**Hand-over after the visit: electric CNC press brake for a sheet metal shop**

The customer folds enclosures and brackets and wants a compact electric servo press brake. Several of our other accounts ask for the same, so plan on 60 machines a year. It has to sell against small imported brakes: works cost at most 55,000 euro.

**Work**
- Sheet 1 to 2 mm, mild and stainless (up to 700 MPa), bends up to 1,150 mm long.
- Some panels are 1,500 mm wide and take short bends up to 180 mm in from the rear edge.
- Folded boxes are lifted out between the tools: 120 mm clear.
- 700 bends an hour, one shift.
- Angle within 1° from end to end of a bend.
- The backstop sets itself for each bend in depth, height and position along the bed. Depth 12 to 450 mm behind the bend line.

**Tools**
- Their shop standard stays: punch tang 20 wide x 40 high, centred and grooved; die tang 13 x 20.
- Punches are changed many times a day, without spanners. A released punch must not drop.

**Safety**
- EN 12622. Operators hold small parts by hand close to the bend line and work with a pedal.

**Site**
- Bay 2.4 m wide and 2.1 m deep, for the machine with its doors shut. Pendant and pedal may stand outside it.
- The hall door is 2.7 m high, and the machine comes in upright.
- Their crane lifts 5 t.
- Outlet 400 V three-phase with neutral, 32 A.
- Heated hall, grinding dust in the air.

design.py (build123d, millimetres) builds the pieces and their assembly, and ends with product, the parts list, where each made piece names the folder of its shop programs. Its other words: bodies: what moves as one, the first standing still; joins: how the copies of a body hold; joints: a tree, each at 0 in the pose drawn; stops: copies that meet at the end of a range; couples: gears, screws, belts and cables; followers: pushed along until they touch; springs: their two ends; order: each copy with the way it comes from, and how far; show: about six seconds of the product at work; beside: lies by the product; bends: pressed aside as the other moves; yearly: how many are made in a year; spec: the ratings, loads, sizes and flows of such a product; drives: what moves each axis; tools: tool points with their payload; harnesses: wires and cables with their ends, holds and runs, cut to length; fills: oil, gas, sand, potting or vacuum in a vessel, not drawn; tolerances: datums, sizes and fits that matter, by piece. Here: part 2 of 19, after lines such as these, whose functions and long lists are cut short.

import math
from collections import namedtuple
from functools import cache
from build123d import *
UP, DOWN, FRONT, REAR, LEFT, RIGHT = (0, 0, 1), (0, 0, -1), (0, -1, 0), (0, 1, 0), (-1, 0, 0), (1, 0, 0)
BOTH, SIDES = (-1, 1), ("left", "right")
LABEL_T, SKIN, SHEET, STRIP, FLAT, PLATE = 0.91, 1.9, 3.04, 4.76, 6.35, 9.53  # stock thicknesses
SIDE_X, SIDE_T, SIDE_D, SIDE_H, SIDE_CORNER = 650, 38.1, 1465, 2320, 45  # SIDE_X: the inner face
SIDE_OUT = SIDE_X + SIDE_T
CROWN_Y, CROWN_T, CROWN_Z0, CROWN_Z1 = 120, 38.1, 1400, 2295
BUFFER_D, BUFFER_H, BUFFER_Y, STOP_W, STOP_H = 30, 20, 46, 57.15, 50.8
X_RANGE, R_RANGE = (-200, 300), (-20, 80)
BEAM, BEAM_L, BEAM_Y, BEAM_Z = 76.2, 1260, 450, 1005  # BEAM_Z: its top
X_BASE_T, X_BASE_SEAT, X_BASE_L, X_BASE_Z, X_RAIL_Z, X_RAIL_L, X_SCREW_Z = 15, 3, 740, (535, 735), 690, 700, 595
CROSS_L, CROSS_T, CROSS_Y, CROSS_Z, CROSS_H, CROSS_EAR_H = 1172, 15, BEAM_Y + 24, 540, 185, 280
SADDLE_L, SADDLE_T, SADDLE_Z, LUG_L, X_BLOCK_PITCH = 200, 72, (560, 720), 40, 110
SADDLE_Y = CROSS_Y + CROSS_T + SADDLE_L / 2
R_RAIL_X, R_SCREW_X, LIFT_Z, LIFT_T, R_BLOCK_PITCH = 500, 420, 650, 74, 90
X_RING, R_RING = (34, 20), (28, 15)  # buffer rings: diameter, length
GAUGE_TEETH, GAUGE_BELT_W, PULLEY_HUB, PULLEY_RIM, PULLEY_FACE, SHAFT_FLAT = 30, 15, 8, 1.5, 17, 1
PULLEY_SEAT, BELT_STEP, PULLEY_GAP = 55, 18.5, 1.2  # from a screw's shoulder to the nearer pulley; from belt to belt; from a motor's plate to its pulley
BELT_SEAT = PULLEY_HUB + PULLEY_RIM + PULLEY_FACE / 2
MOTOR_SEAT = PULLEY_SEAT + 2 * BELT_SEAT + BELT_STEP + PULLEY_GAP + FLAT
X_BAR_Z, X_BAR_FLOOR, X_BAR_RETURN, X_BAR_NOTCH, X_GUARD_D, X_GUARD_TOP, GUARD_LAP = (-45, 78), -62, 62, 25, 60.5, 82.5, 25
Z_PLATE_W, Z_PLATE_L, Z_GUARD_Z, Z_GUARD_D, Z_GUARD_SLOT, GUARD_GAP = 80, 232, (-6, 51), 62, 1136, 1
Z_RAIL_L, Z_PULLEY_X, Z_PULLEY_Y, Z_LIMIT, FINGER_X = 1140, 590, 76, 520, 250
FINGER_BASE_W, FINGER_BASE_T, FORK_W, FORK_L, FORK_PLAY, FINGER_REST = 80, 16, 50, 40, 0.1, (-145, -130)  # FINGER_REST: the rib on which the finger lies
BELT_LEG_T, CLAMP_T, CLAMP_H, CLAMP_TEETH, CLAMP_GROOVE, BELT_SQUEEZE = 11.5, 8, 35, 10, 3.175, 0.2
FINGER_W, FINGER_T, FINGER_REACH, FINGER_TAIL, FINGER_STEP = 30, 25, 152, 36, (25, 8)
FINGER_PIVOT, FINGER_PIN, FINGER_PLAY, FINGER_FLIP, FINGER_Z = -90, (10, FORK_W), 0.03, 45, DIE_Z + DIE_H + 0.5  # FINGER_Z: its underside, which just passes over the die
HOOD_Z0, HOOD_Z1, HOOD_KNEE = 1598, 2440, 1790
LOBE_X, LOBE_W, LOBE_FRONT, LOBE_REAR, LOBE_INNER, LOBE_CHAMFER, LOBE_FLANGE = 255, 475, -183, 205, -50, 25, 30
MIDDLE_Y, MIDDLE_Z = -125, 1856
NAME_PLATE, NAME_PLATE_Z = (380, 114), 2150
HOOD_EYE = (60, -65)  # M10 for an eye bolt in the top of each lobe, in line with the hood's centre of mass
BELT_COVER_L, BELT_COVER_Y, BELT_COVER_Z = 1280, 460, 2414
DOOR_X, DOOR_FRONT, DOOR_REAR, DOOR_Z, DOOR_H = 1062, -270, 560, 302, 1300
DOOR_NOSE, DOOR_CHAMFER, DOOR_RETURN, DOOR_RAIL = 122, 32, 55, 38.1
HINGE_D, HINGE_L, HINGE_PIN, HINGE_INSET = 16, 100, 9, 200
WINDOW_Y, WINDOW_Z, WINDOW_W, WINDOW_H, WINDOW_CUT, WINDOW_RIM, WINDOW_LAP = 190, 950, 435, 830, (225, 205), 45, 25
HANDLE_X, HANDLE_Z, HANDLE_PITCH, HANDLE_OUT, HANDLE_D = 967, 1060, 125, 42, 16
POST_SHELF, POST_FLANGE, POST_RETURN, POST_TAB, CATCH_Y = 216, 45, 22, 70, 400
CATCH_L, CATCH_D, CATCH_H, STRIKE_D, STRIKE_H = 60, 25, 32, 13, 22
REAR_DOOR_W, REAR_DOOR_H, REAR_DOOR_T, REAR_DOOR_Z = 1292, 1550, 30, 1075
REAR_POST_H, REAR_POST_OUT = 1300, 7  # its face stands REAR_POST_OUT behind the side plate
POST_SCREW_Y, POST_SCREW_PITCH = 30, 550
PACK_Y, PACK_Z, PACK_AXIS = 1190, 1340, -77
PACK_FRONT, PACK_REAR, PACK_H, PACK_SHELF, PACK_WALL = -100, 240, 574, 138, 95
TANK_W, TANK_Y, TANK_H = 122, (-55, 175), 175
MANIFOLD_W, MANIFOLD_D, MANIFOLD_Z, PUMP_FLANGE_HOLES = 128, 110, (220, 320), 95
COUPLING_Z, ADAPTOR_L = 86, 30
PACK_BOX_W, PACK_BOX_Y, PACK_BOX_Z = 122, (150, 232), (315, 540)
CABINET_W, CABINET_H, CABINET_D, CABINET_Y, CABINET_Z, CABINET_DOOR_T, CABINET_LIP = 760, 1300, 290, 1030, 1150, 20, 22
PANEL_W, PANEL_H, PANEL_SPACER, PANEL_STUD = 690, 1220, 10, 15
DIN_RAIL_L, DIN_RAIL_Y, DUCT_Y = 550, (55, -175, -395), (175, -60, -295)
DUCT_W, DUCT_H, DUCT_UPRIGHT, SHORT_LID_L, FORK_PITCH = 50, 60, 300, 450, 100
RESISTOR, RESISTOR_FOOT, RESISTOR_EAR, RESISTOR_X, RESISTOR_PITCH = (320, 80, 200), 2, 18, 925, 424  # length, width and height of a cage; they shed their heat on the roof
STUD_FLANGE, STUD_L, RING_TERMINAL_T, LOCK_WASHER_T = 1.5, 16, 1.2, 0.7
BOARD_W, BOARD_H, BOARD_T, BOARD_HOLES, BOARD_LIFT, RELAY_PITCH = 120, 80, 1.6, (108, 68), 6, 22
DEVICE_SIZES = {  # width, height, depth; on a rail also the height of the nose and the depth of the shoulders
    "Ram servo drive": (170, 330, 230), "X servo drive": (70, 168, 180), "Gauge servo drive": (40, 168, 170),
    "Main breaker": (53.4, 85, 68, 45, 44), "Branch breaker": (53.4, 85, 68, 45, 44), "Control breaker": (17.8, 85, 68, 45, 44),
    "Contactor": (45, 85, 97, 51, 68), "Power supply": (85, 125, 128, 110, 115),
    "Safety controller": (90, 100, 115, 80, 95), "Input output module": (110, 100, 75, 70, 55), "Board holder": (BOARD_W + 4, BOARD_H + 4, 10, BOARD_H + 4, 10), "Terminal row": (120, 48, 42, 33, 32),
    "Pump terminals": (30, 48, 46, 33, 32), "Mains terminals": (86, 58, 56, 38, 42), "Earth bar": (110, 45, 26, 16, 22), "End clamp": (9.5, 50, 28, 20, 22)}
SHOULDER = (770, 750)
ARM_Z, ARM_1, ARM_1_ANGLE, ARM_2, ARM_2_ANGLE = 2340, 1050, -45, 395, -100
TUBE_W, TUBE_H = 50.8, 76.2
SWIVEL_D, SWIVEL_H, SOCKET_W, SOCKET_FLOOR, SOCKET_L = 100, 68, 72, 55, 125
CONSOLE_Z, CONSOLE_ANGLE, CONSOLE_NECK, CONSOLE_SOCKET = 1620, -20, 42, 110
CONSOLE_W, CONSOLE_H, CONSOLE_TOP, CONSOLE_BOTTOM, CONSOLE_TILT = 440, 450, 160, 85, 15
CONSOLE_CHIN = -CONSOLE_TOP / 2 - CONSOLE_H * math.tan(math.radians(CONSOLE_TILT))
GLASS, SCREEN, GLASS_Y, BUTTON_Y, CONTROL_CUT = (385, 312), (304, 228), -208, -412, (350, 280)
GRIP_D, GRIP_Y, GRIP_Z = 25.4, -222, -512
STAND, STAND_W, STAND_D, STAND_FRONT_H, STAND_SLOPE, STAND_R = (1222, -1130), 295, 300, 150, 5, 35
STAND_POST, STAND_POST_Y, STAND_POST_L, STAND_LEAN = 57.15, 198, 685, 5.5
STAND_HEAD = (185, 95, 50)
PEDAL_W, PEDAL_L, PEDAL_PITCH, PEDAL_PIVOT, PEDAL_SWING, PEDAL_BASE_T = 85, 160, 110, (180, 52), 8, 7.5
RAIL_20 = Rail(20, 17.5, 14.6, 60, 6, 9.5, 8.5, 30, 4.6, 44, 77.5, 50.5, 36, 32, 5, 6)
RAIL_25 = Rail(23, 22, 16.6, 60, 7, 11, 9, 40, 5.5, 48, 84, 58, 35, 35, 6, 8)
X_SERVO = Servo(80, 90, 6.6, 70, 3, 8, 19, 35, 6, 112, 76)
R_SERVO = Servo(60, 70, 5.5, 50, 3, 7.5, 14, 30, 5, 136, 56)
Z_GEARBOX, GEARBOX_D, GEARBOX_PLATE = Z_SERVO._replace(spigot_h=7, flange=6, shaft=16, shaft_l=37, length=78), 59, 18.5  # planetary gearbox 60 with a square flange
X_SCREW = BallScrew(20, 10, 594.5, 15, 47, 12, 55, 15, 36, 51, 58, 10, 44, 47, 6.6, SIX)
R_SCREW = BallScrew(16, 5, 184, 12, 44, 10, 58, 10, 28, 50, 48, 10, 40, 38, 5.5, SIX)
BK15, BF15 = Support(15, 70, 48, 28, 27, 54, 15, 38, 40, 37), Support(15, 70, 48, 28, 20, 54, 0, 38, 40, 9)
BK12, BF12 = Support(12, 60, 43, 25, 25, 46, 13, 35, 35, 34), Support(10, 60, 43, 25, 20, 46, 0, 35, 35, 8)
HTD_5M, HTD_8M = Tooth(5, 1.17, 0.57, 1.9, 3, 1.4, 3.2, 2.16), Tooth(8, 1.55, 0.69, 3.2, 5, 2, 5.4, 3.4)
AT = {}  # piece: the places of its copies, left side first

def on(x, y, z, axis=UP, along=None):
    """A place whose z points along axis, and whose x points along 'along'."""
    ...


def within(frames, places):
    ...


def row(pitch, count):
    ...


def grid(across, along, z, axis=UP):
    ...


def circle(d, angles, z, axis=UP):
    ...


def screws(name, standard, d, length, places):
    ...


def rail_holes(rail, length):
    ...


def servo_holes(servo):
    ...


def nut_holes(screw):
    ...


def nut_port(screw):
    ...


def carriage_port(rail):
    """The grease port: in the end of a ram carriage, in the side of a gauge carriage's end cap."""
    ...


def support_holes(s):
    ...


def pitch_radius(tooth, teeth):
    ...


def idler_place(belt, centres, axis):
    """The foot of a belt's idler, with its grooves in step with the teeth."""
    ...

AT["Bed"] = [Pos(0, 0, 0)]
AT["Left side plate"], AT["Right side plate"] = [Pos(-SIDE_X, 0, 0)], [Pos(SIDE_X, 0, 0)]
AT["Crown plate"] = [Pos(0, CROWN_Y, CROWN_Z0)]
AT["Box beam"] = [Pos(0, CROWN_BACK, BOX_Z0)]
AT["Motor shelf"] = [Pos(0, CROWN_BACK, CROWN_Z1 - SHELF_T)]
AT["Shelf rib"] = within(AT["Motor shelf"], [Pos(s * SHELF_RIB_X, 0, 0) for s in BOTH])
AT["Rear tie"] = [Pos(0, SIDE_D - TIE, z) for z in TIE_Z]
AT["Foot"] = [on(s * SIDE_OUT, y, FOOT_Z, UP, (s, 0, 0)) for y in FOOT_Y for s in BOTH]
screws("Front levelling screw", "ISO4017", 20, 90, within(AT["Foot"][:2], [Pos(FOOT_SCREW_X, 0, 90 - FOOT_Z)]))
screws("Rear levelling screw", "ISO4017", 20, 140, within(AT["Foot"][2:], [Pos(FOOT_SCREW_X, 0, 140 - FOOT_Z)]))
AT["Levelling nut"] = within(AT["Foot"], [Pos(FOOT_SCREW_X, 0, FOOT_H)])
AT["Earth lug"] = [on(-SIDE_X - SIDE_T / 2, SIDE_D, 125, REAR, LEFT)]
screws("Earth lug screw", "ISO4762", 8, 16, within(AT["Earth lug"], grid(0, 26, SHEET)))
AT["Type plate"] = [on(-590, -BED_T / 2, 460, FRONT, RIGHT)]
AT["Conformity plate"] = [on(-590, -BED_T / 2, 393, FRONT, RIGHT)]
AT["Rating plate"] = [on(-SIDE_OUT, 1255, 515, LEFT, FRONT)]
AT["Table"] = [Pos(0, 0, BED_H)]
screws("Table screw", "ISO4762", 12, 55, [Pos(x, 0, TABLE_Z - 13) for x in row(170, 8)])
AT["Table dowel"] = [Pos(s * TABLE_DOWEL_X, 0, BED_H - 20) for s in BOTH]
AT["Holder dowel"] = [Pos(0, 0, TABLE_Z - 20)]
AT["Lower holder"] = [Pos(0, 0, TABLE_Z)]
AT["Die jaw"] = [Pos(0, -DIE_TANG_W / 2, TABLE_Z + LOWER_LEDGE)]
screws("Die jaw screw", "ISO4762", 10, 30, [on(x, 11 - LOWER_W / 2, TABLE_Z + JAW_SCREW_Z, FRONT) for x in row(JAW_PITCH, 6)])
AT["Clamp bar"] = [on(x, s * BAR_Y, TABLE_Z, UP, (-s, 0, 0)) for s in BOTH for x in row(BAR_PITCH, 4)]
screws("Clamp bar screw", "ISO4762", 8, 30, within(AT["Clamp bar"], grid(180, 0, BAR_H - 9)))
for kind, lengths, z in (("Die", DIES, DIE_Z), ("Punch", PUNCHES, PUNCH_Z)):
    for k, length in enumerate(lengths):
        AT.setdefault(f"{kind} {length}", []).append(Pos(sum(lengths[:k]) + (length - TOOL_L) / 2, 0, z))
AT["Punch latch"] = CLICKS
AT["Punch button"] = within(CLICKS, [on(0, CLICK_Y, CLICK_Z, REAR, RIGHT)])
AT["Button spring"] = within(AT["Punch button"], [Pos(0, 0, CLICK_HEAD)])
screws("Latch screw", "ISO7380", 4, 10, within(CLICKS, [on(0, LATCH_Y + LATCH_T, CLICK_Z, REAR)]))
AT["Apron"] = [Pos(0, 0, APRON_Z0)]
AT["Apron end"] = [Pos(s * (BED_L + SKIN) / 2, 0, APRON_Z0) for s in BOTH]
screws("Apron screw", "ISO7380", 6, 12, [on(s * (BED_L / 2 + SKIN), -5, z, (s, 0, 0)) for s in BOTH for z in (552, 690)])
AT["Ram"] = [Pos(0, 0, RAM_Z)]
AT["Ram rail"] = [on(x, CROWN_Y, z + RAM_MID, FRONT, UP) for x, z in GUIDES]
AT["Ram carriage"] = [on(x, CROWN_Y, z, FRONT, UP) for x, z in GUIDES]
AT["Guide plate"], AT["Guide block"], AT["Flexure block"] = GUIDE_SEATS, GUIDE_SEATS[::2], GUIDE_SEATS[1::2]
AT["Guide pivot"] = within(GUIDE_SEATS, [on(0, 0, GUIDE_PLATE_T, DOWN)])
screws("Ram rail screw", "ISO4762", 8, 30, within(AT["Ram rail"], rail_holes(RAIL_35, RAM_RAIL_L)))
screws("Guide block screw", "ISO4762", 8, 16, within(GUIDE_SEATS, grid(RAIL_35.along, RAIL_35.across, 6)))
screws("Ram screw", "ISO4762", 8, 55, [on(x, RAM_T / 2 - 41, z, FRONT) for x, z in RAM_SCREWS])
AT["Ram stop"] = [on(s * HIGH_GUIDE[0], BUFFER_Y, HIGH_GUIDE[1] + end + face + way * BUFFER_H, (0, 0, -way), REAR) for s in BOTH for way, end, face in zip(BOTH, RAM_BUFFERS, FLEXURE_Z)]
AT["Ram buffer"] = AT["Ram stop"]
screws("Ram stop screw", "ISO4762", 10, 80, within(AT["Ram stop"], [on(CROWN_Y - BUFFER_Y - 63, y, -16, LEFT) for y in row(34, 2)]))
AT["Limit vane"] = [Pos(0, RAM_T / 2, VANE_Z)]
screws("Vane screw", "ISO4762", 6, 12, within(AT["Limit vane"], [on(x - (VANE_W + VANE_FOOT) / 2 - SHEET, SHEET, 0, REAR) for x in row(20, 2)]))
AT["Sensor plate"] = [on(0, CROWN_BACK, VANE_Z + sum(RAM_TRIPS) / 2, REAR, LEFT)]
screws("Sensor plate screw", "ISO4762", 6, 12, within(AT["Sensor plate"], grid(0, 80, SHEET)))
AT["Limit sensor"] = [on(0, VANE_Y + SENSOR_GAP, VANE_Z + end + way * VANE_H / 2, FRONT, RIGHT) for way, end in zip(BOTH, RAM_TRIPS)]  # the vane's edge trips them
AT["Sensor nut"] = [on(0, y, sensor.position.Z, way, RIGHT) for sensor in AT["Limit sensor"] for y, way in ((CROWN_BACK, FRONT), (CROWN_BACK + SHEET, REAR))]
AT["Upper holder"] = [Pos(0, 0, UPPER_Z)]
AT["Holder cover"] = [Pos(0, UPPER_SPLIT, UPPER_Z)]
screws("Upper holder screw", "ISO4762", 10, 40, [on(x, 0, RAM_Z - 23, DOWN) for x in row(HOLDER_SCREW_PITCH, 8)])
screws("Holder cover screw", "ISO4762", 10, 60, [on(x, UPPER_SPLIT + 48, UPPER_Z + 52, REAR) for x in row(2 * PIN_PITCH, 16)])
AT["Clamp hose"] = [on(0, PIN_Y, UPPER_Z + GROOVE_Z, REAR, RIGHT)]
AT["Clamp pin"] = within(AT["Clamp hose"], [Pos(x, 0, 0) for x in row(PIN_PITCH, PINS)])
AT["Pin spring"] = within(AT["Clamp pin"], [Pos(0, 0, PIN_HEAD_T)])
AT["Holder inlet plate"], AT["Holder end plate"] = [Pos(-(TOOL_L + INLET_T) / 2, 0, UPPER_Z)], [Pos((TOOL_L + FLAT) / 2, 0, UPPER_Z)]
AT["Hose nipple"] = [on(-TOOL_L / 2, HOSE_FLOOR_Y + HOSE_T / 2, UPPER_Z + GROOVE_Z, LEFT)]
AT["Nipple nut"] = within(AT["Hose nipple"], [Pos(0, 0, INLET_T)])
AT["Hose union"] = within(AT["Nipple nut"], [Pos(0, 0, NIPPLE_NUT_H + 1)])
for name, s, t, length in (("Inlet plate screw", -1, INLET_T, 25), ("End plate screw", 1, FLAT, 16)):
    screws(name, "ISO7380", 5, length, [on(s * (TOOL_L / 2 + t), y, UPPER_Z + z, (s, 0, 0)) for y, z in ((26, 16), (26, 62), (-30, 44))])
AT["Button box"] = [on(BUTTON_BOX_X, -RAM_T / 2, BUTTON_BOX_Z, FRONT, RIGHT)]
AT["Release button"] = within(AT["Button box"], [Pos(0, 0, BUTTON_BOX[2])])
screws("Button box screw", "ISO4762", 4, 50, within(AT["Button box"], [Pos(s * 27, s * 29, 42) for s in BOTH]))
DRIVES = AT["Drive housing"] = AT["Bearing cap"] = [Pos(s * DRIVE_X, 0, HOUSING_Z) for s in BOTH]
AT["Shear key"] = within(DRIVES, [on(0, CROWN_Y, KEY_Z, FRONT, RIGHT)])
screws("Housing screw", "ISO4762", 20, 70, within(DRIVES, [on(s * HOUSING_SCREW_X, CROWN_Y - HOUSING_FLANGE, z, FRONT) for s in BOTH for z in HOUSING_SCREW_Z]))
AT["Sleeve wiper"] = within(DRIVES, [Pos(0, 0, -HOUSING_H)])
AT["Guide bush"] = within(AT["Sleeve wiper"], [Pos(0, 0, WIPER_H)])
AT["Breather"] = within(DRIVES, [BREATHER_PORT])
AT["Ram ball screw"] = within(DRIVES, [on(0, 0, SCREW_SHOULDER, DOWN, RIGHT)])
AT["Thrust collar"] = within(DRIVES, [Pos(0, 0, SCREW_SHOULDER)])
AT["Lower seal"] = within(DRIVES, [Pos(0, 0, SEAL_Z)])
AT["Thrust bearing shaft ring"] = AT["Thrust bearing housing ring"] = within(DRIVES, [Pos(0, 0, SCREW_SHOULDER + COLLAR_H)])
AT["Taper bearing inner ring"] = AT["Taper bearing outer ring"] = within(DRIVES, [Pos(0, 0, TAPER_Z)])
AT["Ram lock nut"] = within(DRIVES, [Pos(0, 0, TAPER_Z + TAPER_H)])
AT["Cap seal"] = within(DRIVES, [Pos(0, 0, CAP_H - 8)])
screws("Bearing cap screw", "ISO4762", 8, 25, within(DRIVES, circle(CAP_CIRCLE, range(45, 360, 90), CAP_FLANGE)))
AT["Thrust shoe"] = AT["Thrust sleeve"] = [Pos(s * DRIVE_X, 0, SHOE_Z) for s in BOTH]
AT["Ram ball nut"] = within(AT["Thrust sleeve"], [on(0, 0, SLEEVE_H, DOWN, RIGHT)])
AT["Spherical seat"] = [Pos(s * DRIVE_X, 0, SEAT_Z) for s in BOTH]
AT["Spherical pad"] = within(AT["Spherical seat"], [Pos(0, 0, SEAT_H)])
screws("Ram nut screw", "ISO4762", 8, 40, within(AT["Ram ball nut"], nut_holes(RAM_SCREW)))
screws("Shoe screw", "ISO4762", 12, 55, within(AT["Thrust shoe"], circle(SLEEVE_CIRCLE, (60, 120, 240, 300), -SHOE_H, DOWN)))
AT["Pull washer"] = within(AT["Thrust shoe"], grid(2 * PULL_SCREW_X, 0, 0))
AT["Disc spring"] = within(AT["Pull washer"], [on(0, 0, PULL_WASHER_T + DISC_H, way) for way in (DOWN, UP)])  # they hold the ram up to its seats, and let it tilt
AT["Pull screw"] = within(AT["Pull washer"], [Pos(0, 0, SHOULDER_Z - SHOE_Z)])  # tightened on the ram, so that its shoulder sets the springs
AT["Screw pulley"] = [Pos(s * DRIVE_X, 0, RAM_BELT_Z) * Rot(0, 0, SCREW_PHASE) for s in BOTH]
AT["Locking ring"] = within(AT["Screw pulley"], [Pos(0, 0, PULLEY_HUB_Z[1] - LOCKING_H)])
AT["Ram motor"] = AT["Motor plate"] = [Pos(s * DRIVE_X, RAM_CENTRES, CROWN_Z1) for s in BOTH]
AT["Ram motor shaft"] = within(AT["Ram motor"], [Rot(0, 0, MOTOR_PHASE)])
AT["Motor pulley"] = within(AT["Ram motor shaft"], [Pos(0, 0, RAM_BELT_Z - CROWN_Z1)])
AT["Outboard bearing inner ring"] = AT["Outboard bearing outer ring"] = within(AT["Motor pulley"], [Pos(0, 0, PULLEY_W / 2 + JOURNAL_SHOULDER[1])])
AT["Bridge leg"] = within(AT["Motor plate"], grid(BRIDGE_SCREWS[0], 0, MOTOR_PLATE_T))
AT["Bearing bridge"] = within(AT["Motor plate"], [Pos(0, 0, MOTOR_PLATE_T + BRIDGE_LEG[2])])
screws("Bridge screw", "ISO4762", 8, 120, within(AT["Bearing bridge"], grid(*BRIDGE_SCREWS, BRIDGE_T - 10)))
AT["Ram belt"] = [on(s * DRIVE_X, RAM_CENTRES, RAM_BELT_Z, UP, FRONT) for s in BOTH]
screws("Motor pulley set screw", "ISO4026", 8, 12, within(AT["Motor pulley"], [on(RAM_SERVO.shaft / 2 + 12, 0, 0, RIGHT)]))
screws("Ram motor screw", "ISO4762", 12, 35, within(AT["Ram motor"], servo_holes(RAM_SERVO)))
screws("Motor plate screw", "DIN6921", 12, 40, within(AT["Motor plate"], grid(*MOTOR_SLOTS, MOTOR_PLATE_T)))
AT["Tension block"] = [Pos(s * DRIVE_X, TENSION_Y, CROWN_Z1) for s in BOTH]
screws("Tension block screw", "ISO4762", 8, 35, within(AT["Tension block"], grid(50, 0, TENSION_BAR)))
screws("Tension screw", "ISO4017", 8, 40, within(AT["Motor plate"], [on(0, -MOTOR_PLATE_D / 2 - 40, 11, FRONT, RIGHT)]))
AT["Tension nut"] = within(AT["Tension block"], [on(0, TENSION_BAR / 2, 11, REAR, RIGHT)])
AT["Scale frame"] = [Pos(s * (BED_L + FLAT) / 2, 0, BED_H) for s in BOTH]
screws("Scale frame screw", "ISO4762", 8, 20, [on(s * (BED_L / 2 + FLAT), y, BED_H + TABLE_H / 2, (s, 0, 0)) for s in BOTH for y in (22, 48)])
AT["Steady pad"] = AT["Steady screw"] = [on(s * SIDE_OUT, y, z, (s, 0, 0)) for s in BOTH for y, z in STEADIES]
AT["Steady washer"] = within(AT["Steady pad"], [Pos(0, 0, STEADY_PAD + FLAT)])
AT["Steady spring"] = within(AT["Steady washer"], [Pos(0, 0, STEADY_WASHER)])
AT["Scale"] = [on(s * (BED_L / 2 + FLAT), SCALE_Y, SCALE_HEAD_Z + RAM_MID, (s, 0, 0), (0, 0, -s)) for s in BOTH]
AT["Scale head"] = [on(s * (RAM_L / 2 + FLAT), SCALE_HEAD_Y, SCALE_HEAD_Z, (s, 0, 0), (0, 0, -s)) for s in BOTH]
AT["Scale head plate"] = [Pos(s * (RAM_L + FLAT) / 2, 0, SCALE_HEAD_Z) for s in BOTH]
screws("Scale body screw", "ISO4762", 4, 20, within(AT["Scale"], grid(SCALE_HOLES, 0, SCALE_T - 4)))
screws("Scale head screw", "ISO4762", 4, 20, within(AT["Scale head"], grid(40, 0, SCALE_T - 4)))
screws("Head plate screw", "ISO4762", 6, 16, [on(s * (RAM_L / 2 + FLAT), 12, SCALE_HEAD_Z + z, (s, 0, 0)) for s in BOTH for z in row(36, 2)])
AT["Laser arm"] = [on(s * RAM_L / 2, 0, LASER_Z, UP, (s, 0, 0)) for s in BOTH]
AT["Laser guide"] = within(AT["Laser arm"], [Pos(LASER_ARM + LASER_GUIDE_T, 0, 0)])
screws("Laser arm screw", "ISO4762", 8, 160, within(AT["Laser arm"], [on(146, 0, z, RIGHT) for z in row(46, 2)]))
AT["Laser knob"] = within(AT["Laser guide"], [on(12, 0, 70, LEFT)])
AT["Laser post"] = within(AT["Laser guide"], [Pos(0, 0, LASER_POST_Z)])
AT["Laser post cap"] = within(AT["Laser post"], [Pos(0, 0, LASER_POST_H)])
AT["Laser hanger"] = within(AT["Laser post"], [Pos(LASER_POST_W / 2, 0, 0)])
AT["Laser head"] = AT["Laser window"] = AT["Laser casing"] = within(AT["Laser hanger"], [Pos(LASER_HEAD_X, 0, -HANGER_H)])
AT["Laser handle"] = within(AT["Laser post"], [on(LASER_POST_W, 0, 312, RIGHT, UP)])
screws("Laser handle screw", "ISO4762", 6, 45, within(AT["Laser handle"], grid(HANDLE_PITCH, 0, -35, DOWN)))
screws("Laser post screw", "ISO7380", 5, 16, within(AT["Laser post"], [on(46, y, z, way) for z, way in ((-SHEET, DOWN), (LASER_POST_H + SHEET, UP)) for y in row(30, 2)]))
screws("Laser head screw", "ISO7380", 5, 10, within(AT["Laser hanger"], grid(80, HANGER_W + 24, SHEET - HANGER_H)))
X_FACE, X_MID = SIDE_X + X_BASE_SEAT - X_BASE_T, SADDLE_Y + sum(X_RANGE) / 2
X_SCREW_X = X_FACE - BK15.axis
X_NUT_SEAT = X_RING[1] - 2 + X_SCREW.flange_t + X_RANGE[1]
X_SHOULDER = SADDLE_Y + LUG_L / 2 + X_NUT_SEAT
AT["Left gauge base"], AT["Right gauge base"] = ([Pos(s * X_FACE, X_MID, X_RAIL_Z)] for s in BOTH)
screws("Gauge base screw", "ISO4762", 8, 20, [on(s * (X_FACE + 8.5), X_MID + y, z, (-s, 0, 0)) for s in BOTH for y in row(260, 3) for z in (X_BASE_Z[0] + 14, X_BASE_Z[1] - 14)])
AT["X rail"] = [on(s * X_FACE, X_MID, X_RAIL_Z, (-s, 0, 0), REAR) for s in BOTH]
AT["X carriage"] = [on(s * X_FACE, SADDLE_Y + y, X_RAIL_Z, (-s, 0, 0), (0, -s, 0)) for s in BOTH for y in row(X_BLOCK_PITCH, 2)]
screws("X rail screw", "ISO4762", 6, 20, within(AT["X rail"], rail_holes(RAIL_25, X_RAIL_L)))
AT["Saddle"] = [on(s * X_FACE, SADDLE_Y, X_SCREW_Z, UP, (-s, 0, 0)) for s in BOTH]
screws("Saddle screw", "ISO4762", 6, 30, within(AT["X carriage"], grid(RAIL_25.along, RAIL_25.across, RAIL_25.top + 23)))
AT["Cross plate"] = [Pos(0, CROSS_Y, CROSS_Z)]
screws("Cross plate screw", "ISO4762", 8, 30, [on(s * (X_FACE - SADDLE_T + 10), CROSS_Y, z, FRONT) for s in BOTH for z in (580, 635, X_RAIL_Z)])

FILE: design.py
AT["X motor"] = AT["X motor shaft"] = [on(0, X_SHOULDER + MOTOR_SEAT, X_SCREW_Z, FRONT, RIGHT)]
AT["X motor bar"] = [Pos(0, X_SHOULDER + MOTOR_SEAT, X_SCREW_Z)]
AT["Motor bar shim"] = within(AT["X motor bar"], [on(s * SIDE_X, 42, sum(X_BAR_Z) / 2, (-s, 0, 0), REAR) for s in BOTH])
screws("Motor bar screw", "ISO4762", 8, 20, within(AT["Motor bar shim"], grid(0, 80, SKIN + FLAT)))
AT["X belt guard"] = AT["X motor bar"]
screws("X guard screw", "ISO7380", 4, 10, within(AT["X belt guard"], [on(x, SKIN, X_BAR_Z[1] - 11, REAR) for x in row(360, 4)]))

# Back gauge: R
R_NUT_SEAT = R_RING[1] - 2 + R_SCREW.flange_t - R_RANGE[0]
R_SHOULDER, R_SCREW_Y = LIFT_Z - LUG_L / 2 - R_NUT_SEAT, CROSS_Y - BK12.axis
AT["R rail"] = [on(s * R_RAIL_X, CROSS_Y, CROSS_Z + CROSS_EAR_H / 2, FRONT, UP) for s in BOTH]
AT["R carriage"] = [on(s * R_RAIL_X, CROSS_Y, LIFT_Z + z, FRONT, (0, 0, -s)) for s in BOTH for z in row(R_BLOCK_PITCH, 2)]
screws("R rail screw", "ISO4762", 5, 20, within(AT["R rail"], rail_holes(RAIL_20, CROSS_EAR_H)))
AT["Left lift"], AT["Right lift"] = ([Pos(s * R_RAIL_X, CROSS_Y, LIFT_Z)] for s in BOTH)
screws("Lift screw", "ISO4762", 5, 30, within(AT["R carriage"], grid(RAIL_20.along, RAIL_20.across, RAIL_20.top + 25)))
AT["R motor"] = AT["R motor shaft"] = [Pos(0, R_SCREW_Y, R_SHOULDER - MOTOR_SEAT)]
AT["R motor bracket"] = [Pos(0, R_SCREW_Y, R_SHOULDER - MOTOR_SEAT)]
screws("R bracket screw", "ISO4762", 6, 20, [on(x, CROSS_Y + CROSS_T + FLAT, CROSS_Z + z, REAR) for x in row(180, 2) for z in (15, 45)])
AT["R belt guard"] = AT["Cross plate"]
screws("R guard screw", "ISO7380", 4, 10, within(AT["R belt guard"], [on(x, -SKIN, GUARD_LAP - 11, FRONT) for x in row(330, 3)]))

# X and R each have two screws, which one motor between them turns through two belts
for axis, rail, screw, fixed, free, ring, seat, travel, servo, bolt, frames in (
        ("X", RAIL_25, X_SCREW, BK15, BF15, X_RING, X_NUT_SEAT, X_RANGE, X_SERVO, 6, [on(s * X_SCREW_X, X_SHOULDER, X_SCREW_Z, FRONT, (0, 0, s)) for s in BOTH]),
        ("R", RAIL_20, R_SCREW, BK12, BF12, R_RING, R_NUT_SEAT, R_RANGE, R_SERVO, 5, [on(s * R_SCREW_X, R_SCREW_Y, R_SHOULDER, UP, LEFT) for s in BOTH])):
    rotors = [on(*frame.position, frame.z_axis.direction, RIGHT) for frame in frames]
    far_ring = ring[1] - 2 + screw.nut_l + travel[1] - travel[0]
    AT[f"{axis} ball screw"] = [rotor * Rot(0, 0, 180 * k) for k, rotor in enumerate(rotors)]
    AT[f"{axis} ball nut"] = within(frames, [Pos(0, 0, seat)])
    AT[f"{axis} fixed support"] = within(frames, [Pos(0, 0, -2 - fixed.length / 2)])
    AT[f"{axis} fixed bearing"] = within(frames, [Pos(0, 0, -fixed.ring / 2)])
    AT[f"{axis} lock nut"] = within(frames, [on(0, 0, -fixed.ring, DOWN)])
    AT[f"{axis} free support"] = AT[f"{axis} free bearing"] = within(frames, [Pos(0, 0, far_ring + ring[1] + free.length / 2)])
    AT[f"{axis} circlip"] = within(AT[f"{axis} free bearing"], [Pos(0, 0, free.ring / 2)])
    AT[f"{axis} buffer ring"] = within(frames, [Pos(0, 0, -2), Pos(0, 0, far_ring)])
    AT[f"{axis} pulley"] = [rotor * on(0, 0, -PULLEY_SEAT - k * BELT_STEP, DOWN, (1 - 2 * k, 0, 0)) for k, rotor in enumerate(rotors)]
    AT[f"{axis} belt"] = [pulley * Pos(0, 0, BELT_SEAT) * Rot(180 * (k + (axis == "R")), 0, 0) for k, pulley in enumerate(AT[f"{axis} pulley"])]  # X idlers push up, R idlers forward
    far, near = AT[f"{axis} idler"] = AT[f"{axis} idler axle"] = [idler_place(belt, frames[1].position.X, frames[1].z_axis.direction) for belt in AT[f"{axis} belt"]]
    AT.setdefault("Idler spacer", []).append(far * Pos(0, 0, -BELT_STEP))
    for name, length, foot in (("long", 40, AT["Idler spacer"][-1]), ("short", 25, near)):
        screws(f"{axis} {name} idler screw", "DIN6921", 8, length, [foot * on(0, 0, -FLAT, DOWN)])
    AT[f"{axis} carriage nipple"], AT[f"{axis} nut nipple"] = within(AT[f"{axis} carriage"], [carriage_port(rail)]), within(AT[f"{axis} ball nut"], [nut_port(screw)])
    AT[f"{axis} motor pulley"] = within(AT[f"{axis} motor"], [Pos(0, 0, FLAT + PULLEY_GAP)])
    screws(f"{axis} support screw", "ISO4762", 6, 45, [place for pair in zip(AT[f"{axis} fixed support"], AT[f"{axis} free support"]) for frame, s in zip(pair, (fixed, free)) for place in within([frame], support_holes(s))])
    screws(f"{axis} nut screw", "ISO4762", bolt, 20, within(AT[f"{axis} ball nut"], nut_holes(screw)))
    screws(f"{axis} motor screw", "ISO4762", bolt, 14, within(AT[f"{axis} motor"], servo_holes(servo)))
    screws(f"{axis} pulley set screw", "ISO4026", 5, 6, within(AT[f"{axis} pulley"], [on(screw.end / 2 - SHAFT_FLAT + 6, 0, PULLEY_HUB / 2, RIGHT)]))
    screws(f"{axis} motor set screw", "ISO4026", 5, 6, within(AT[f"{axis} motor pulley"], [on(servo.shaft / 2 + 6, 0, PULLEY_HUB / 2, RIGHT)]))

# Back gauge: beam, Z1 (belt in front) and Z2 (belt behind)
BEAM_ENDS = [on(0, BEAM_Y, BEAM_Z - BEAM - PLATE, UP, (-s, 0, 0)) for s in BOTH]
Z_BELT_Z = BEAM_Z - BEAM + PULLEY_GAP + BELT_SEAT
Z_BELT_BACK = Z_PULLEY_Y - pitch_radius(HTD_5M, GAUGE_TEETH) - HTD_5M.back
BELT_LEG_H = BEAM_Z + RAIL_20.top - Z_BELT_Z
AT["Gauge beam"] = AT["Z rail"] = [Pos(0, BEAM_Y, BEAM_Z)]
screws("Beam screw", "ISO4762", 8, 80, [Pos(s * R_RAIL_X + x, BEAM_Y - 22, BEAM_Z - 12) for s in BOTH for x in row(30, 2)])
screws("Z rail screw", "ISO4762", 5, 20, within(AT["Z rail"], rail_holes(RAIL_20, Z_RAIL_L)))
AT["Z motor plate"] = within(BEAM_ENDS, [Pos(-Z_PULLEY_X, 0, 0)])
screws("Z plate screw", "ISO4762", 6, 20, within(AT["Z motor plate"], grid(50, 36, 0, DOWN)))
AT["Z motor shaft"] = within(BEAM_ENDS, [on(-Z_PULLEY_X, -Z_PULLEY_Y, 0, UP, LEFT)])
AT["Z motor"] = within(AT["Z motor shaft"], [Rot(0, 0, 90)])
screws("Z motor screw", "ISO4762", 5, 16, within(AT["Z motor"], servo_holes(Z_GEARBOX)))
AT["Z pulley"] = within(AT["Z motor shaft"], [Pos(0, 0, PLATE + PULLEY_GAP)])
screws("Z pulley set screw", "ISO4026", 5, 6, within(AT["Z pulley"], [on(-Z_GEARBOX.shaft / 2 - 6, 0, PULLEY_HUB / 2, LEFT)]))
AT["Z belt"] = within(AT["Z pulley"], [on(0, 0, BELT_SEAT, UP, LEFT)])
AT["Z idler"] = AT["Z idler axle"] = within(BEAM_ENDS, [Pos(Z_PULLEY_X, -Z_PULLEY_Y, PLATE)])
screws("Z idler screw", "DIN6921", 8, 25, within(AT["Z idler"], [on(0, 0, -PLATE, DOWN)]))
AT["Z belt guard"] = within(BEAM_ENDS, [Pos(0, -Z_PLATE_L / 2, 0)])
screws("Z guard screw", "ISO7380", 4, 10, within(AT["Z belt guard"], [on(s * Z_PULLEY_X, -SKIN, PLATE / 2, FRONT) for s in BOTH]))
AT["Z carriage"] = [Pos(s * FINGER_X, BEAM_Y, BEAM_Z) for s in BOTH]
AT["Z carriage nipple"] = within(AT["Z carriage"], [carriage_port(RAIL_20) * Rot(0, 0, 180)])
AT["Finger base"] = within(AT["Z carriage"], [Pos(0, 0, RAIL_20.top)])
screws("Finger base screw", "ISO4762", 5, 16, within(AT["Finger base"], grid(RAIL_20.along, RAIL_20.across, 11)))
AT["Belt leg"] = AT["Belt clamp"] = [on(s * FINGER_X, BEAM_Y + s * Z_BELT_BACK, Z_BELT_Z, UP, (-s, 0, 0)) for s in BOTH]
screws("Belt leg screw", "ISO4762", 5, 25, within(AT["Belt leg"], [Pos(x, BELT_LEG_T / 2, BELT_LEG_H + FINGER_BASE_T) for x in row(62, 2)]))
screws("Belt clamp screw", "ISO4762", 4, 16, within(AT["Belt clamp"], [on(x, -CLAMP_T, z, FRONT) for x in row(30, 2) for z in row(25, 2)]))
REST_H = FINGER_Z - BEAM_Z - RAIL_20.top
FINGER_AT, PIN_AT = Pos(0, FINGER_PIVOT, REST_H + FINGER_T / 2), on(-FORK_W / 2, 0, 0, RIGHT)
AT["Finger"] = within(AT["Finger base"], [FINGER_AT])
AT["Finger pin"] = within(AT["Finger"], [PIN_AT])
AT["Z stop"] = [on(s * (Z_LIMIT + FINGER_BASE_W / 2 + BUFFER_H), BEAM_Y, BEAM_Z, UP, (s, 0, 0)) for s in BOTH]
AT["Z buffer"] = within(AT["Z stop"], [on(0, 0, RAIL_20.top + FINGER_BASE_T / 2, LEFT)])
screws("Z stop screw", "ISO4762", 6, 65, within(AT["Z stop"], [Pos(12.5, y, 54) for y in row(32, 2)]))

# Hood
AT["Left hood lobe"], AT["Right hood lobe"] = ([Pos(s * LOBE_X, 0, HOOD_Z0)] for s in BOTH)
AT["Lobe top"] = [on(s * LOBE_X, 0, HOOD_Z1 - SKIN / 2, (0, 0, s), (s, 0, 0)) for s in BOTH]
AT["Hood middle"] = [Pos(0, MIDDLE_Y, MIDDLE_Z)]
AT["Hood lifting nut"] = [on(s * (LOBE_X + HOOD_EYE[0]), HOOD_EYE[1], HOOD_Z1 - SKIN, DOWN) for s in BOTH]
AT["Name plate"] = [on(0, MIDDLE_Y, NAME_PLATE_Z, FRONT, RIGHT)]
screws("Hood screw", "ISO7380", 6, 12, [on(s * (SIDE_OUT + SKIN), LOBE_REAR + 18, 1960 + z, (s, 0, 0)) for s in BOTH for z in row(300, 3)])
AT["Belt cover"] = [Pos(0, BELT_COVER_Y, CROWN_Z1)]
screws("Belt cover screw", "ISO7380", 6, 12, within(AT["Belt cover"], [Pos(x, 16, SKIN) for x in row(410, 4)]))

# Doors: a side door's origin is the foot of its hinge line
HINGE_X, HINGE_Y = DOOR_X - HINGE_D / 2, DOOR_REAR + HINGE_D / 2
DOOR_INSIDE = DOOR_X - SKIN - DOOR_RAIL
DOOR_RAIL_L = DOOR_REAR - DOOR_FRONT - DOOR_RETURN - 2 * SKIN
AT["Left door"], AT["Right door"] = ([Pos(s * HINGE_X, HINGE_Y, DOOR_Z)] for s in BOTH)
AT["Door rail"] = [on(s * (DOOR_INSIDE + DOOR_RAIL / 2), DOOR_FRONT + DOOR_RETURN, DOOR_Z + DOOR_H / 2 + z, REAR, (s, 0, 0)) for s in BOTH for z in row(DOOR_H - DOOR_RAIL, 2)]
AT["Door cap"] = [on(s * DOOR_X, DOOR_FRONT, DOOR_Z + DOOR_H / 2 + z, (0, 0, s), (s, 0, 0)) for s in BOTH for z in row(DOOR_H - SKIN, 2)]
AT["Window pane"] = [on(s * (DOOR_X - SKIN), WINDOW_Y, WINDOW_Z, (-s, 0, 0), (0, -s, 0)) for s in BOTH]
AT["Window seat"] = AT["Glazing tape"] = AT["Window pane"]
AT["Window frame"] = within(AT["Window pane"], [Pos(0, 0, FLAT)])
WINDOW_SCREW = WINDOW_RIM + WINDOW_LAP
screws("Window screw", "ISO7380", 5, 8, within(AT["Window frame"], [Pos(x, y, SKIN) for x in row(WINDOW_W + WINDOW_SCREW, 2) for y in row(395, 3)] + grid(290, WINDOW_H + WINDOW_SCREW, SKIN)))
AT["Door handle"] = [on(s * HANDLE_X, DOOR_FRONT, HANDLE_Z, FRONT, UP) for s in BOTH]
screws("Door handle screw", "ISO7380", 6, 12, within(AT["Door handle"], grid(HANDLE_PITCH, 0, -SKIN, DOWN)))
POST_Y = DOOR_REAR + HINGE_D
AT["Left door post"], AT["Right door post"] = ([Pos(s * SIDE_OUT, POST_Y, DOOR_Z + DOOR_H / 2)] for s in BOTH)
REAR_POST_Y = SIDE_D + REAR_POST_OUT
REAR_DOOR_Y = REAR_POST_Y + HINGE_D
AT["Rear door post"] = [Pos(SIDE_OUT, REAR_POST_Y, REAR_DOOR_Z)]
screws("Door post screw", "ISO4762", 8, 16, [AT[f"{door} door post"][0] * on(s * SHEET, way * POST_SCREW_Y, z, (s, 0, 0))
                                             for door, s, way in (("Left", -1, 1), ("Right", 1, 1), ("Rear", 1, -1)) for z in row(POST_SCREW_PITCH, 3)]
       + [on(s * (SIDE_OUT + SHEET), POST_Y - POST_SHELF + POST_TAB / 2, DOOR_Z + DOOR_H / 2 + z, (s, 0, 0)) for s in BOTH for z in row(DOOR_H - 2 * POST_SCREW_Y, 2)])
REAR_HINGE = (REAR_DOOR_W / 2 + HINGE_D / 2, REAR_POST_Y + HINGE_D / 2)
AT["Rear door"] = [on(0, REAR_DOOR_Y, REAR_DOOR_Z, FRONT, RIGHT)]
CABINET = on(SIDE_OUT, CABINET_Y, CABINET_Z, RIGHT, REAR)
CABINET_HINGE = (SIDE_OUT + CABINET_D + 0.5, CABINET_Y + (CABINET_W + HINGE_D) / 2)
HINGES = (  # two each: left, right, rear, cabinet
    [Pos(s * HINGE_X, HINGE_Y, DOOR_Z + z) for s in BOTH for z in (HINGE_INSET, DOOR_H - HINGE_INSET)]
    + [Pos(*REAR_HINGE, REAR_DOOR_Z + z) for z in row(REAR_DOOR_H - 2 * HINGE_INSET, 2)] + [Pos(*CABINET_HINGE, CABINET_Z + z) for z in row(CABINET_H - 2 * HINGE_INSET, 2)])
for name, lips in (("Hinge pin half", (0, 90, 270, 180)), ("Hinge socket half", (270, 180, 180, 270))):
    AT[name] = [place * Rot(0, 0, lips[k // 2]) for k, place in enumerate(HINGES)]
# A catch or switch stands on z = 0 with its x toward the door, whose tapped pad begins at x = 0: left, right, rear
SIDE_PAD_X, REAR_PAD_Y = DOOR_INSIDE - STRIP, REAR_DOOR_Y - SKIN - STRIP
AT["Door catch"] = AT["Catch strike"] = [on(s * SIDE_PAD_X, CATCH_Y, DOOR_Z + SHEET, UP, (s, 0, 0)) for s in BOTH] + [on(-SIDE_X, REAR_PAD_Y, REAR_DOOR_Z - 250, RIGHT, REAR)]
AT["Door switch"] = AT["Switch actuator"] = [on(s * SIDE_PAD_X, CATCH_Y, DOOR_Z + DOOR_H - SHEET, DOWN, (s, 0, 0)) for s in BOTH] + [on(-SIDE_X, REAR_PAD_Y, REAR_DOOR_Z + 250, RIGHT, REAR)]
CATCHES = [place for pair in zip(AT["Door catch"], AT["Door switch"]) for place in pair]
AT["Strike pad"] = within(CATCHES, [on(STRIP, 0, CATCH_H / 2, LEFT, REAR)])
screws("Catch screw", "ISO4762", 4, 35, within(CATCHES, [Pos(-STRIKE_D - 17, y, CATCH_H - 5) for y in row(44, 2)]))
screws("Strike screw", "ISO4762", 4, 12, within(CATCHES, [on(-8, y, CATCH_H / 2, LEFT) for y in row(44, 2)]))
AT["Rear door handle"] = [on(80 - REAR_DOOR_W / 2, REAR_DOOR_Y, HANDLE_Z, REAR, UP)]
screws("Rear handle screw", "ISO7380", 6, 12, within(AT["Rear door handle"], grid(HANDLE_PITCH, 0, -SKIN, DOWN)))

# Power pack and lubricator
PACK = AT["Pack bracket"] = [Pos(-SIDE_OUT, PACK_Y, PACK_Z)]
screws("Pack bracket screw", "ISO7380", 8, 20, within(PACK, [on(-STRIP, y, z, LEFT) for y in (PACK_FRONT + 20, 110) for z in (260, PACK_H - 22)]))
AT["Oil tank"] = within(PACK, [Pos(PACK_AXIS, 0, 0)])
FILLER = Pos(-15, 130, TANK_H)
AT["Filler cap"] = within(AT["Oil tank"], [FILLER])
AT["Valve block"] = AT["Gear pump"] = AT["Gear pump shaft"] = within(AT["Oil tank"], [Pos(0, 0, MANIFOLD_Z[0])])
AT["Pump motor"] = AT["Pump motor shaft"] = within(AT["Oil tank"], [on(0, 0, MANIFOLD_Z[1], DOWN, RIGHT)])
MANIFOLD_OUT = -PACK_AXIS - STRIP - MANIFOLD_W
VALVE_PORTS = {"Release valve": on(-22, MANIFOLD_D / 2, 78, REAR, LEFT), "Pressure switch": on(-28, MANIFOLD_D / 2, 38, REAR, LEFT), "Relief valve": on(-15, -MANIFOLD_D / 2, 65, FRONT, LEFT),
               "Check valve": on(MANIFOLD_OUT, 0, 28, LEFT, UP), "Pressure gauge": on(MANIFOLD_OUT, 0, 78, LEFT, UP)}
for name, port in VALVE_PORTS.items():
    AT[name] = within(AT["Valve block"], [port])
screws("Gear pump screw", "ISO4762", 6, 75, within(AT["Gear pump"], circle(52, (50, 230), -65, DOWN)))
screws("Coupling set screw", "ISO4026", 5, 6, within(AT["Gear pump"], [on(0, -11.5, COUPLING_Z, FRONT)]))
screws("Tank screw", "ISO4762", 6, 12, within(AT["Valve block"], grid(PUMP_FLANGE_HOLES, PUMP_FLANGE_HOLES, -4, DOWN)))
screws("Pump motor screw", "ISO4762", 6, 20, within(AT["Pump motor"], grid(PUMP_FLANGE_HOLES, PUMP_FLANGE_HOLES, -9, DOWN)))
screws("Valve block screw", "ISO4762", 8, 140, within(PACK, [on(-STRIP - MANIFOLD_W + 10, y, MANIFOLD_Z[0] + 20, LEFT) for y in row(80, 2)]))
AT["Pack box"] = within(PACK, [on(-STRIP, sum(PACK_BOX_Y) / 2, sum(PACK_BOX_Z) / 2, LEFT, FRONT)])
AT["Pack box lid"] = AT["Pack switch"] = AT["Pack switch knob"] = within(AT["Pack box"], [Pos(0, 0, PACK_BOX_W)])
screws("Pack box screw", "ISO4762", 5, 16, within(AT["Pack box"], grid(0, 170, 3)))
AT["Lubricator"] = [Pos(SIDE_X, 1290, 1350) * Rot(0, 0, -90)]
screws("Lubricator screw", "ISO4762", 6, 16, within(AT["Lubricator"], [on(x, -5, 190, FRONT) for x in row(197, 2)]))

# Cabinet: its x points to the rear, y up, z out from the side plate
AT["Cabinet"] = [CABINET]
AT["Cabinet floor"], AT["Cabinet roof"] = ([CABINET * on(0, s * CABINET_H / 2, 0, UP, (-s, 0, 0))] for s in BOTH)
AT["Cabinet door"] = AT["Cabinet seal"] = [CABINET * on(0, 0, CABINET_D + 1 + CABINET_DOOR_T, DOWN, RIGHT)]
AT["Cabinet lock"] = AT["Cabinet lock plug"] = AT["Cabinet lock cam"] = [CABINET * Pos(48 - CABINET_W / 2, 0, CABINET_D + 1 + CABINET_DOOR_T)]
LOCK_GRIP = CABINET_DOOR_T + 1 + SKIN
AT["Cabinet lock nut"] = within(AT["Cabinet lock"], [Pos(0, 0, -SKIN)])

screws("Lock cam screw", "ISO7380", 6, 10, within(AT["Cabinet lock"], [on(0, 0, -LOCK_GRIP - 4, DOWN)]))
AT["Cabinet stud"] = [CABINET * Pos(x, y, SKIN) for x in row(PANEL_W - 24, 2) for y in row(PANEL_H / 2 - 20, 3)]  # they hold the cabinet by themselves, and the panel is hung on them
AT["Mounting panel"] = [CABINET * Pos(0, 0, SKIN + PANEL_SPACER)]
AT["Panel nut"] = within(AT["Cabinet stud"], [Pos(0, 0, PANEL_SPACER + STRIP)])
PANEL = AT["Mounting panel"][0] * Pos(0, 0, STRIP)
AT["Ram servo drive"] = [PANEL * Pos(x, 400, 0) for x in (-215, -25)]
AT["X servo drive"] = [PANEL * Pos(102, 320, 0)]
AT["Gauge servo drive"] = [PANEL * Pos(210 + x, 320, 0) for x in row(46, 3)]
AT["Braking resistor"] = [on(RESISTOR_X, CABINET_Y + s * RESISTOR_PITCH / 2, CABINET_Z + CABINET_H / 2, UP, (0, s, 0)) for s in BOTH]
screws("Resistor screw", "ISO7380", 4, 8, within(AT["Braking resistor"], grid(RESISTOR[0] - RESISTOR_EAR, 0, RESISTOR_FOOT)))
screws("Ram drive screw", "ISO4762", 5, 10, within(AT["Ram servo drive"], grid(150, 313, 4)))
screws("Gauge drive screw", "ISO4762", 4, 10, within(AT["X servo drive"] + AT["Gauge servo drive"], grid(0, 156, 4)))
AT["Device rail"] = [PANEL * Pos(0, y, 0) for y in DIN_RAIL_Y]
DUCTS = ("Upper duct", "Middle duct", "Lower duct", "Upright duct")
for name, place in zip(DUCTS, [Pos(0, y, 0) for y in DUCT_Y] + [on(DUCT_UPRIGHT, DUCT_Y[1], 0, UP, REAR)]):
    AT[name] = [PANEL * place]
AT["Duct lid"] = [AT[name][0] * Pos(0, 0, DUCT_H) for name in DUCTS[:3]]
AT["Short duct lid"] = within(AT["Upright duct"], [Pos((SHORT_LID_L - DIN_RAIL_L) / 2, 0, DUCT_H)])  # the main switch's wires leave above it
EARTHED = {"Mounting panel": PANEL * Pos(250, -520, 0), "Cabinet": CABINET * on(CABINET_W / 2 - SKIN, -35, 225, LEFT, UP), "Cabinet door": AT["Cabinet door"][0] * Pos(310, 290, SKIN),
           "Cabinet floor": CABINET * on(140, SKIN - CABINET_H / 2, 140, REAR, UP), "Right side plate": on(SIDE_OUT, 1200, 360, RIGHT, UP)}
AT["Earth stud"] = list(EARTHED.values())
AT["Earth lock washer"] = within(AT["Earth stud"], [Pos(0, 0, STUD_FLANGE + RING_TERMINAL_T)])
AT["Earth nut"] = within(AT["Earth lock washer"], [Pos(0, 0, LOCK_WASHER_T)])
screws("Device rail screw", "ISO7380", 4, 8, within(AT["Device rail"] + [AT[name][0] for name in DUCTS], [Pos(x, 0, 1.2) for x in row(260, 3)]))
RAIL_DEVICES = (("Main breaker", 0, (-235,)), ("Branch breaker", 0, (-175, -115)), ("Control breaker", 0, (-70, -50)), ("Contactor", 0, (0, 52, 104)), ("Power supply", 0, (210,)),
                ("Safety controller", 1, (-220,)), ("Input output module", 1, (-120,)), ("Board holder", 1, (30,)), ("Earth bar", 1, (170,)), ("Terminal row", 2, (-190, -60, 70)),
                ("Pump terminals", 2, (154.5,)), ("Mains terminals", 2, (222,)))
for name, line, places in RAIL_DEVICES:
    AT[name] = [AT["Device rail"][line] * Pos(x, 0, 2) for x in places]
CLAMPED = (("Main breaker", 0, -1), ("Control breaker", 1, 1), ("Contactor", 2, 1), ("Safety controller", 0, -1), ("Input output module", 0, 1), ("Pump terminals", 0, -1),  # device, copy, side
           *(("Terminal row", k, -1) for k in range(3)), *((name, 0, s) for name in ("Power supply", "Board holder", "Earth bar", "Mains terminals") for s in BOTH))
AT["End clamp"] = [AT[name][k] * Pos(s * (DEVICE_SIZES[name][0] + DEVICE_SIZES["End clamp"][0]) / 2, 0, 0) for name, k, s in CLAMPED]
AT["Relay board"] = within(AT["Board holder"], [Pos(0, 0, DEVICE_SIZES["Board holder"][2] + 5.5 + BOARD_LIFT)])
screws("Board screw", "ISO7380", 4, 8, within(AT["Relay board"], grid(*BOARD_HOLES, BOARD_T)))
CABINET_WALL = CABINET * on(CABINET_W / 2, 0, CABINET_D / 2 + 22, RIGHT, DOWN)
AT["Filter fan"], AT["Outlet filter"] = [CABINET_WALL * Pos(0, -500, 0)], [CABINET_WALL * Pos(0, 500, 0)]
AT["Main switch"] = AT["Main switch knob"] = [CABINET_WALL * Pos(0, 180, 0)]
screws("Main switch screw", "ISO7380", 4, 16, within(AT["Main switch"], grid(48, 48, 6)))

# Pendant: an elbow's origin lies where its tube's axis meets the swivel axis, its socket toward +x
SHOULDER_AT = Pos(*SHOULDER, ARM_Z) * Rot(0, 0, ARM_1_ANGLE)
ELBOW = (SHOULDER_AT * Pos(ARM_1, 0, -2 * SWIVEL_H)).position
ELBOW_AT = Pos(ELBOW) * Rot(0, 0, ARM_2_ANGLE)
CORNER_AT = ELBOW_AT * Pos(ARM_2, 0, 0)
DROP = ELBOW.Z - CONSOLE_Z - CONSOLE_NECK
CONSOLE = Pos(CORNER_AT.position.X, CORNER_AT.position.Y, CONSOLE_Z) * Rot(0, 0, CONSOLE_ANGLE)
AT["Wall swivel base"] = [Pos(*SHOULDER, ARM_Z - SWIVEL_H)]
screws("Wall swivel screw", "ISO4762", 12, 35, within(AT["Wall swivel base"], [on(SIDE_OUT + 15 - SHOULDER[0], y, z, RIGHT) for y in row(130, 2) for z in (-25, -155)]))
AT["Wall swivel head"] = [SHOULDER_AT]
AT["Elbow swivel top"] = [SHOULDER_AT * on(ARM_1, 0, 0, UP, LEFT)]
AT["Elbow swivel bottom"] = [ELBOW_AT]
AT["Arm corner"] = [CORNER_AT * Rot(0, 0, 180)]
AT["Inner arm tube"] = [SHOULDER_AT * on(SOCKET_FLOOR, 0, 0, RIGHT, UP)]
AT["Outer arm tube"] = [ELBOW_AT * on(SOCKET_FLOOR, 0, 0, RIGHT, UP)]
AT["Drop tube"] = [CORNER_AT * on(0, 0, -SOCKET_FLOOR, DOWN, RIGHT)]
AT["Console swivel socket"] = [CORNER_AT * Pos(0, 0, -DROP)]
SOCKET_SCREWS = [Pos(SOCKET_L - 25, y, TUBE_H / 2 + 6) for y in row(24, 2)]
screws("Inner arm screw", "ISO4762", 5, 12, within(AT["Wall swivel head"] + AT["Elbow swivel top"], SOCKET_SCREWS))
screws("Outer arm screw", "ISO4762", 5, 12, within(AT["Elbow swivel bottom"] + AT["Arm corner"] + [CORNER_AT * on(0, 0, 0, RIGHT, DOWN), CORNER_AT * on(0, 0, CONSOLE_SOCKET - SOCKET_L - DROP, RIGHT, UP)], SOCKET_SCREWS))
AT["Console swivel flange"] = AT["Console shell"] = [CONSOLE]
screws("Console flange screw", "ISO4762", 6, 12, within([CONSOLE], circle(80, (45, 135, 225, 315), -SKIN, DOWN)))
AT["Left console side"], AT["Right console side"] = ([CONSOLE * Pos(s * (CONSOLE_W - SHEET) / 2, 0, 0)] for s in BOTH)
CONSOLE_FRONT = Pos(0, -CONSOLE_TOP / 2, 0) * Rot(90 - CONSOLE_TILT, 0, 0)
CONSOLE_LEAN = math.degrees(math.atan2(CONSOLE_TOP / 2 - CONSOLE_CHIN - CONSOLE_BOTTOM, CONSOLE_H))
CONSOLE_BACK_H = CONSOLE_H / math.cos(math.radians(CONSOLE_LEAN))
AT["Console back"] = [CONSOLE * Pos(0, CONSOLE_TOP / 2, 0) * Rot(-90 - CONSOLE_LEAN, 0, 0) * Pos(0, CONSOLE_BACK_H / 2, 0)]
screws("Console back screw", "ISO7380", 4, 8, within(AT["Console back"], grid(360, CONSOLE_BACK_H - 40, SKIN)))
AT["Console grip"] = [CONSOLE * on(0, GRIP_Y, GRIP_Z, RIGHT)]
screws("Console grip screw", "ISO7380", 6, 16, [CONSOLE * on(s * CONSOLE_W / 2, GRIP_Y, GRIP_Z, (s, 0, 0)) for s in BOTH])
AT["Control"] = AT["Control screen"] = [CONSOLE * CONSOLE_FRONT * Pos(0, GLASS_Y, 0)]
CONTROL_TIE = on(0, 115, -50, DOWN, FRONT)  # relieves the plugs on its back
screws("Control screw", "ISO4762", 4, 8, within(AT["Control"], grid(368, 220, -SKIN, DOWN)))
CONSOLE_DEVICES = [CONSOLE_FRONT * Pos(x, BUTTON_Y, 0) for x in (-162, -80, -22, 152)]  # stop, start, key, hand wheel
AT["Start button"], AT["Key switch"], AT["Hand wheel"] = ([CONSOLE * place] for place in CONSOLE_DEVICES[1:])
USB_PORT = (-138, -385)
AT["USB port"] = [CONSOLE * on(-CONSOLE_W / 2, *USB_PORT, LEFT)]

# Pedal stand: its origin is the middle of its front edge on the floor
STAND_AT = Pos(*STAND, 0)
AT["Pedal hood"] = AT["Pedal floor"] = [STAND_AT]
AT["Pedal side"] = [STAND_AT * Pos(s * (STAND_W - SHEET) / 2, 0, 0) for s in BOTH]
screws("Pedal side screw", "ISO7380", 5, 8, [STAND_AT * on(s * STAND_W / 2, y, 22, (s, 0, 0)) for s in BOTH for y in (25, STAND_D - 25)])
AT["Foot switch"] = [STAND_AT * Pos(0, 0, STRIP)]
AT["Pedal"] = [STAND_AT * Pos(x, *PEDAL_PIVOT) for x in row(PEDAL_PITCH, 2)]
screws("Foot switch screw", "ISO7380", 4, 12, within(AT["Foot switch"], [Pos(x, y, PEDAL_BASE_T) for x in row(228, 2) for y in (30, 150)]))
AT["Pedal post"] = [STAND_AT * Pos(0, STAND_POST_Y, STAND_FRONT_H - STAND_POST_Y * math.tan(math.radians(STAND_SLOPE))) * Rot(STAND_LEAN, 0, 0)]
AT["Stand head base"] = AT["Stand head cover"] = within(AT["Pedal post"], [Pos(0, 0, STAND_POST_L)])
screws("Stand head screw", "ISO7380", 4, 8, within(AT["Stand head base"], [on(s * STAND_HEAD[0] / 2, y, 14, (s, 0, 0)) for s in BOTH for y in row(50, 2)]))
STAND_DEVICES = within(AT["Stand head cover"], [Pos(x, 0, STAND_HEAD[2]) for x in row(60, 3)])
AT["Stand button"] = STAND_DEVICES[::2]
AT["Stand stop collar"] = AT["Stand stop button"] = STAND_DEVICES[1:2]
AT["Console stop collar"] = AT["Console stop button"] = [CONSOLE * CONSOLE_DEVICES[0]]
AT["Stand contact block"] = within(STAND_DEVICES, [Pos(0, 0, -SKIN)])
AT["Console contact block"] = [CONSOLE * place * Pos(0, 0, -SKIN) for place in CONSOLE_DEVICES]
AT["USB port nut"] = within(AT["USB port"], [Pos(0, 0, -SHEET)])
AT["Stand handle"] = within(AT["Stand head cover"], [on(0, -STAND_HEAD[1] / 2, 34, FRONT, RIGHT)])
screws("Stand handle screw", "ISO7380", 6, 12, within(AT["Stand handle"], grid(HANDLE_PITCH, 0, -SKIN, DOWN)))

# Ways of the cables and hoses
CHAIN_X, CHAIN_Z, CHAIN_W, CHAIN_LINK, CHAIN_R, CHAIN_BRACKET = 600, 300, 73, 35, 75, 40
CHAIN_TOP, DRIVER_Y = CHAIN_Z + 2 * CHAIN_R + CHAIN_LINK, SADDLE_Y - 95
DRIVER_Z = CHAIN_TOP + 3.5
AT["Chain tray"] = AT["Drag chain"] = [Pos(CHAIN_X, X_MID, CHAIN_Z)]
AT["Chain driver"] = [Pos(X_FACE - SADDLE_T, DRIVER_Y, DRIVER_Z)]
AT["Chain end bracket"] = [Pos(CHAIN_X, DRIVER_Y + CHAIN_BRACKET / 2, DRIVER_Z)]
screws("Chain end screw", "ISO7380", 4, 8, within(AT["Chain end bracket"], grid(24, 0, SHEET)))
screws("Chain tray screw", "ISO4762", 6, 12, [on(SIDE_X - SHEET, X_MID + y, CHAIN_Z - 28, LEFT) for y in (-350, -50, 250)])
screws("Drag chain screw", "ISO7380", 4, 8, within(AT["Drag chain"], [Pos(x, CHAIN_BRACKET / 2, 3) for x in row(44, 2)]))
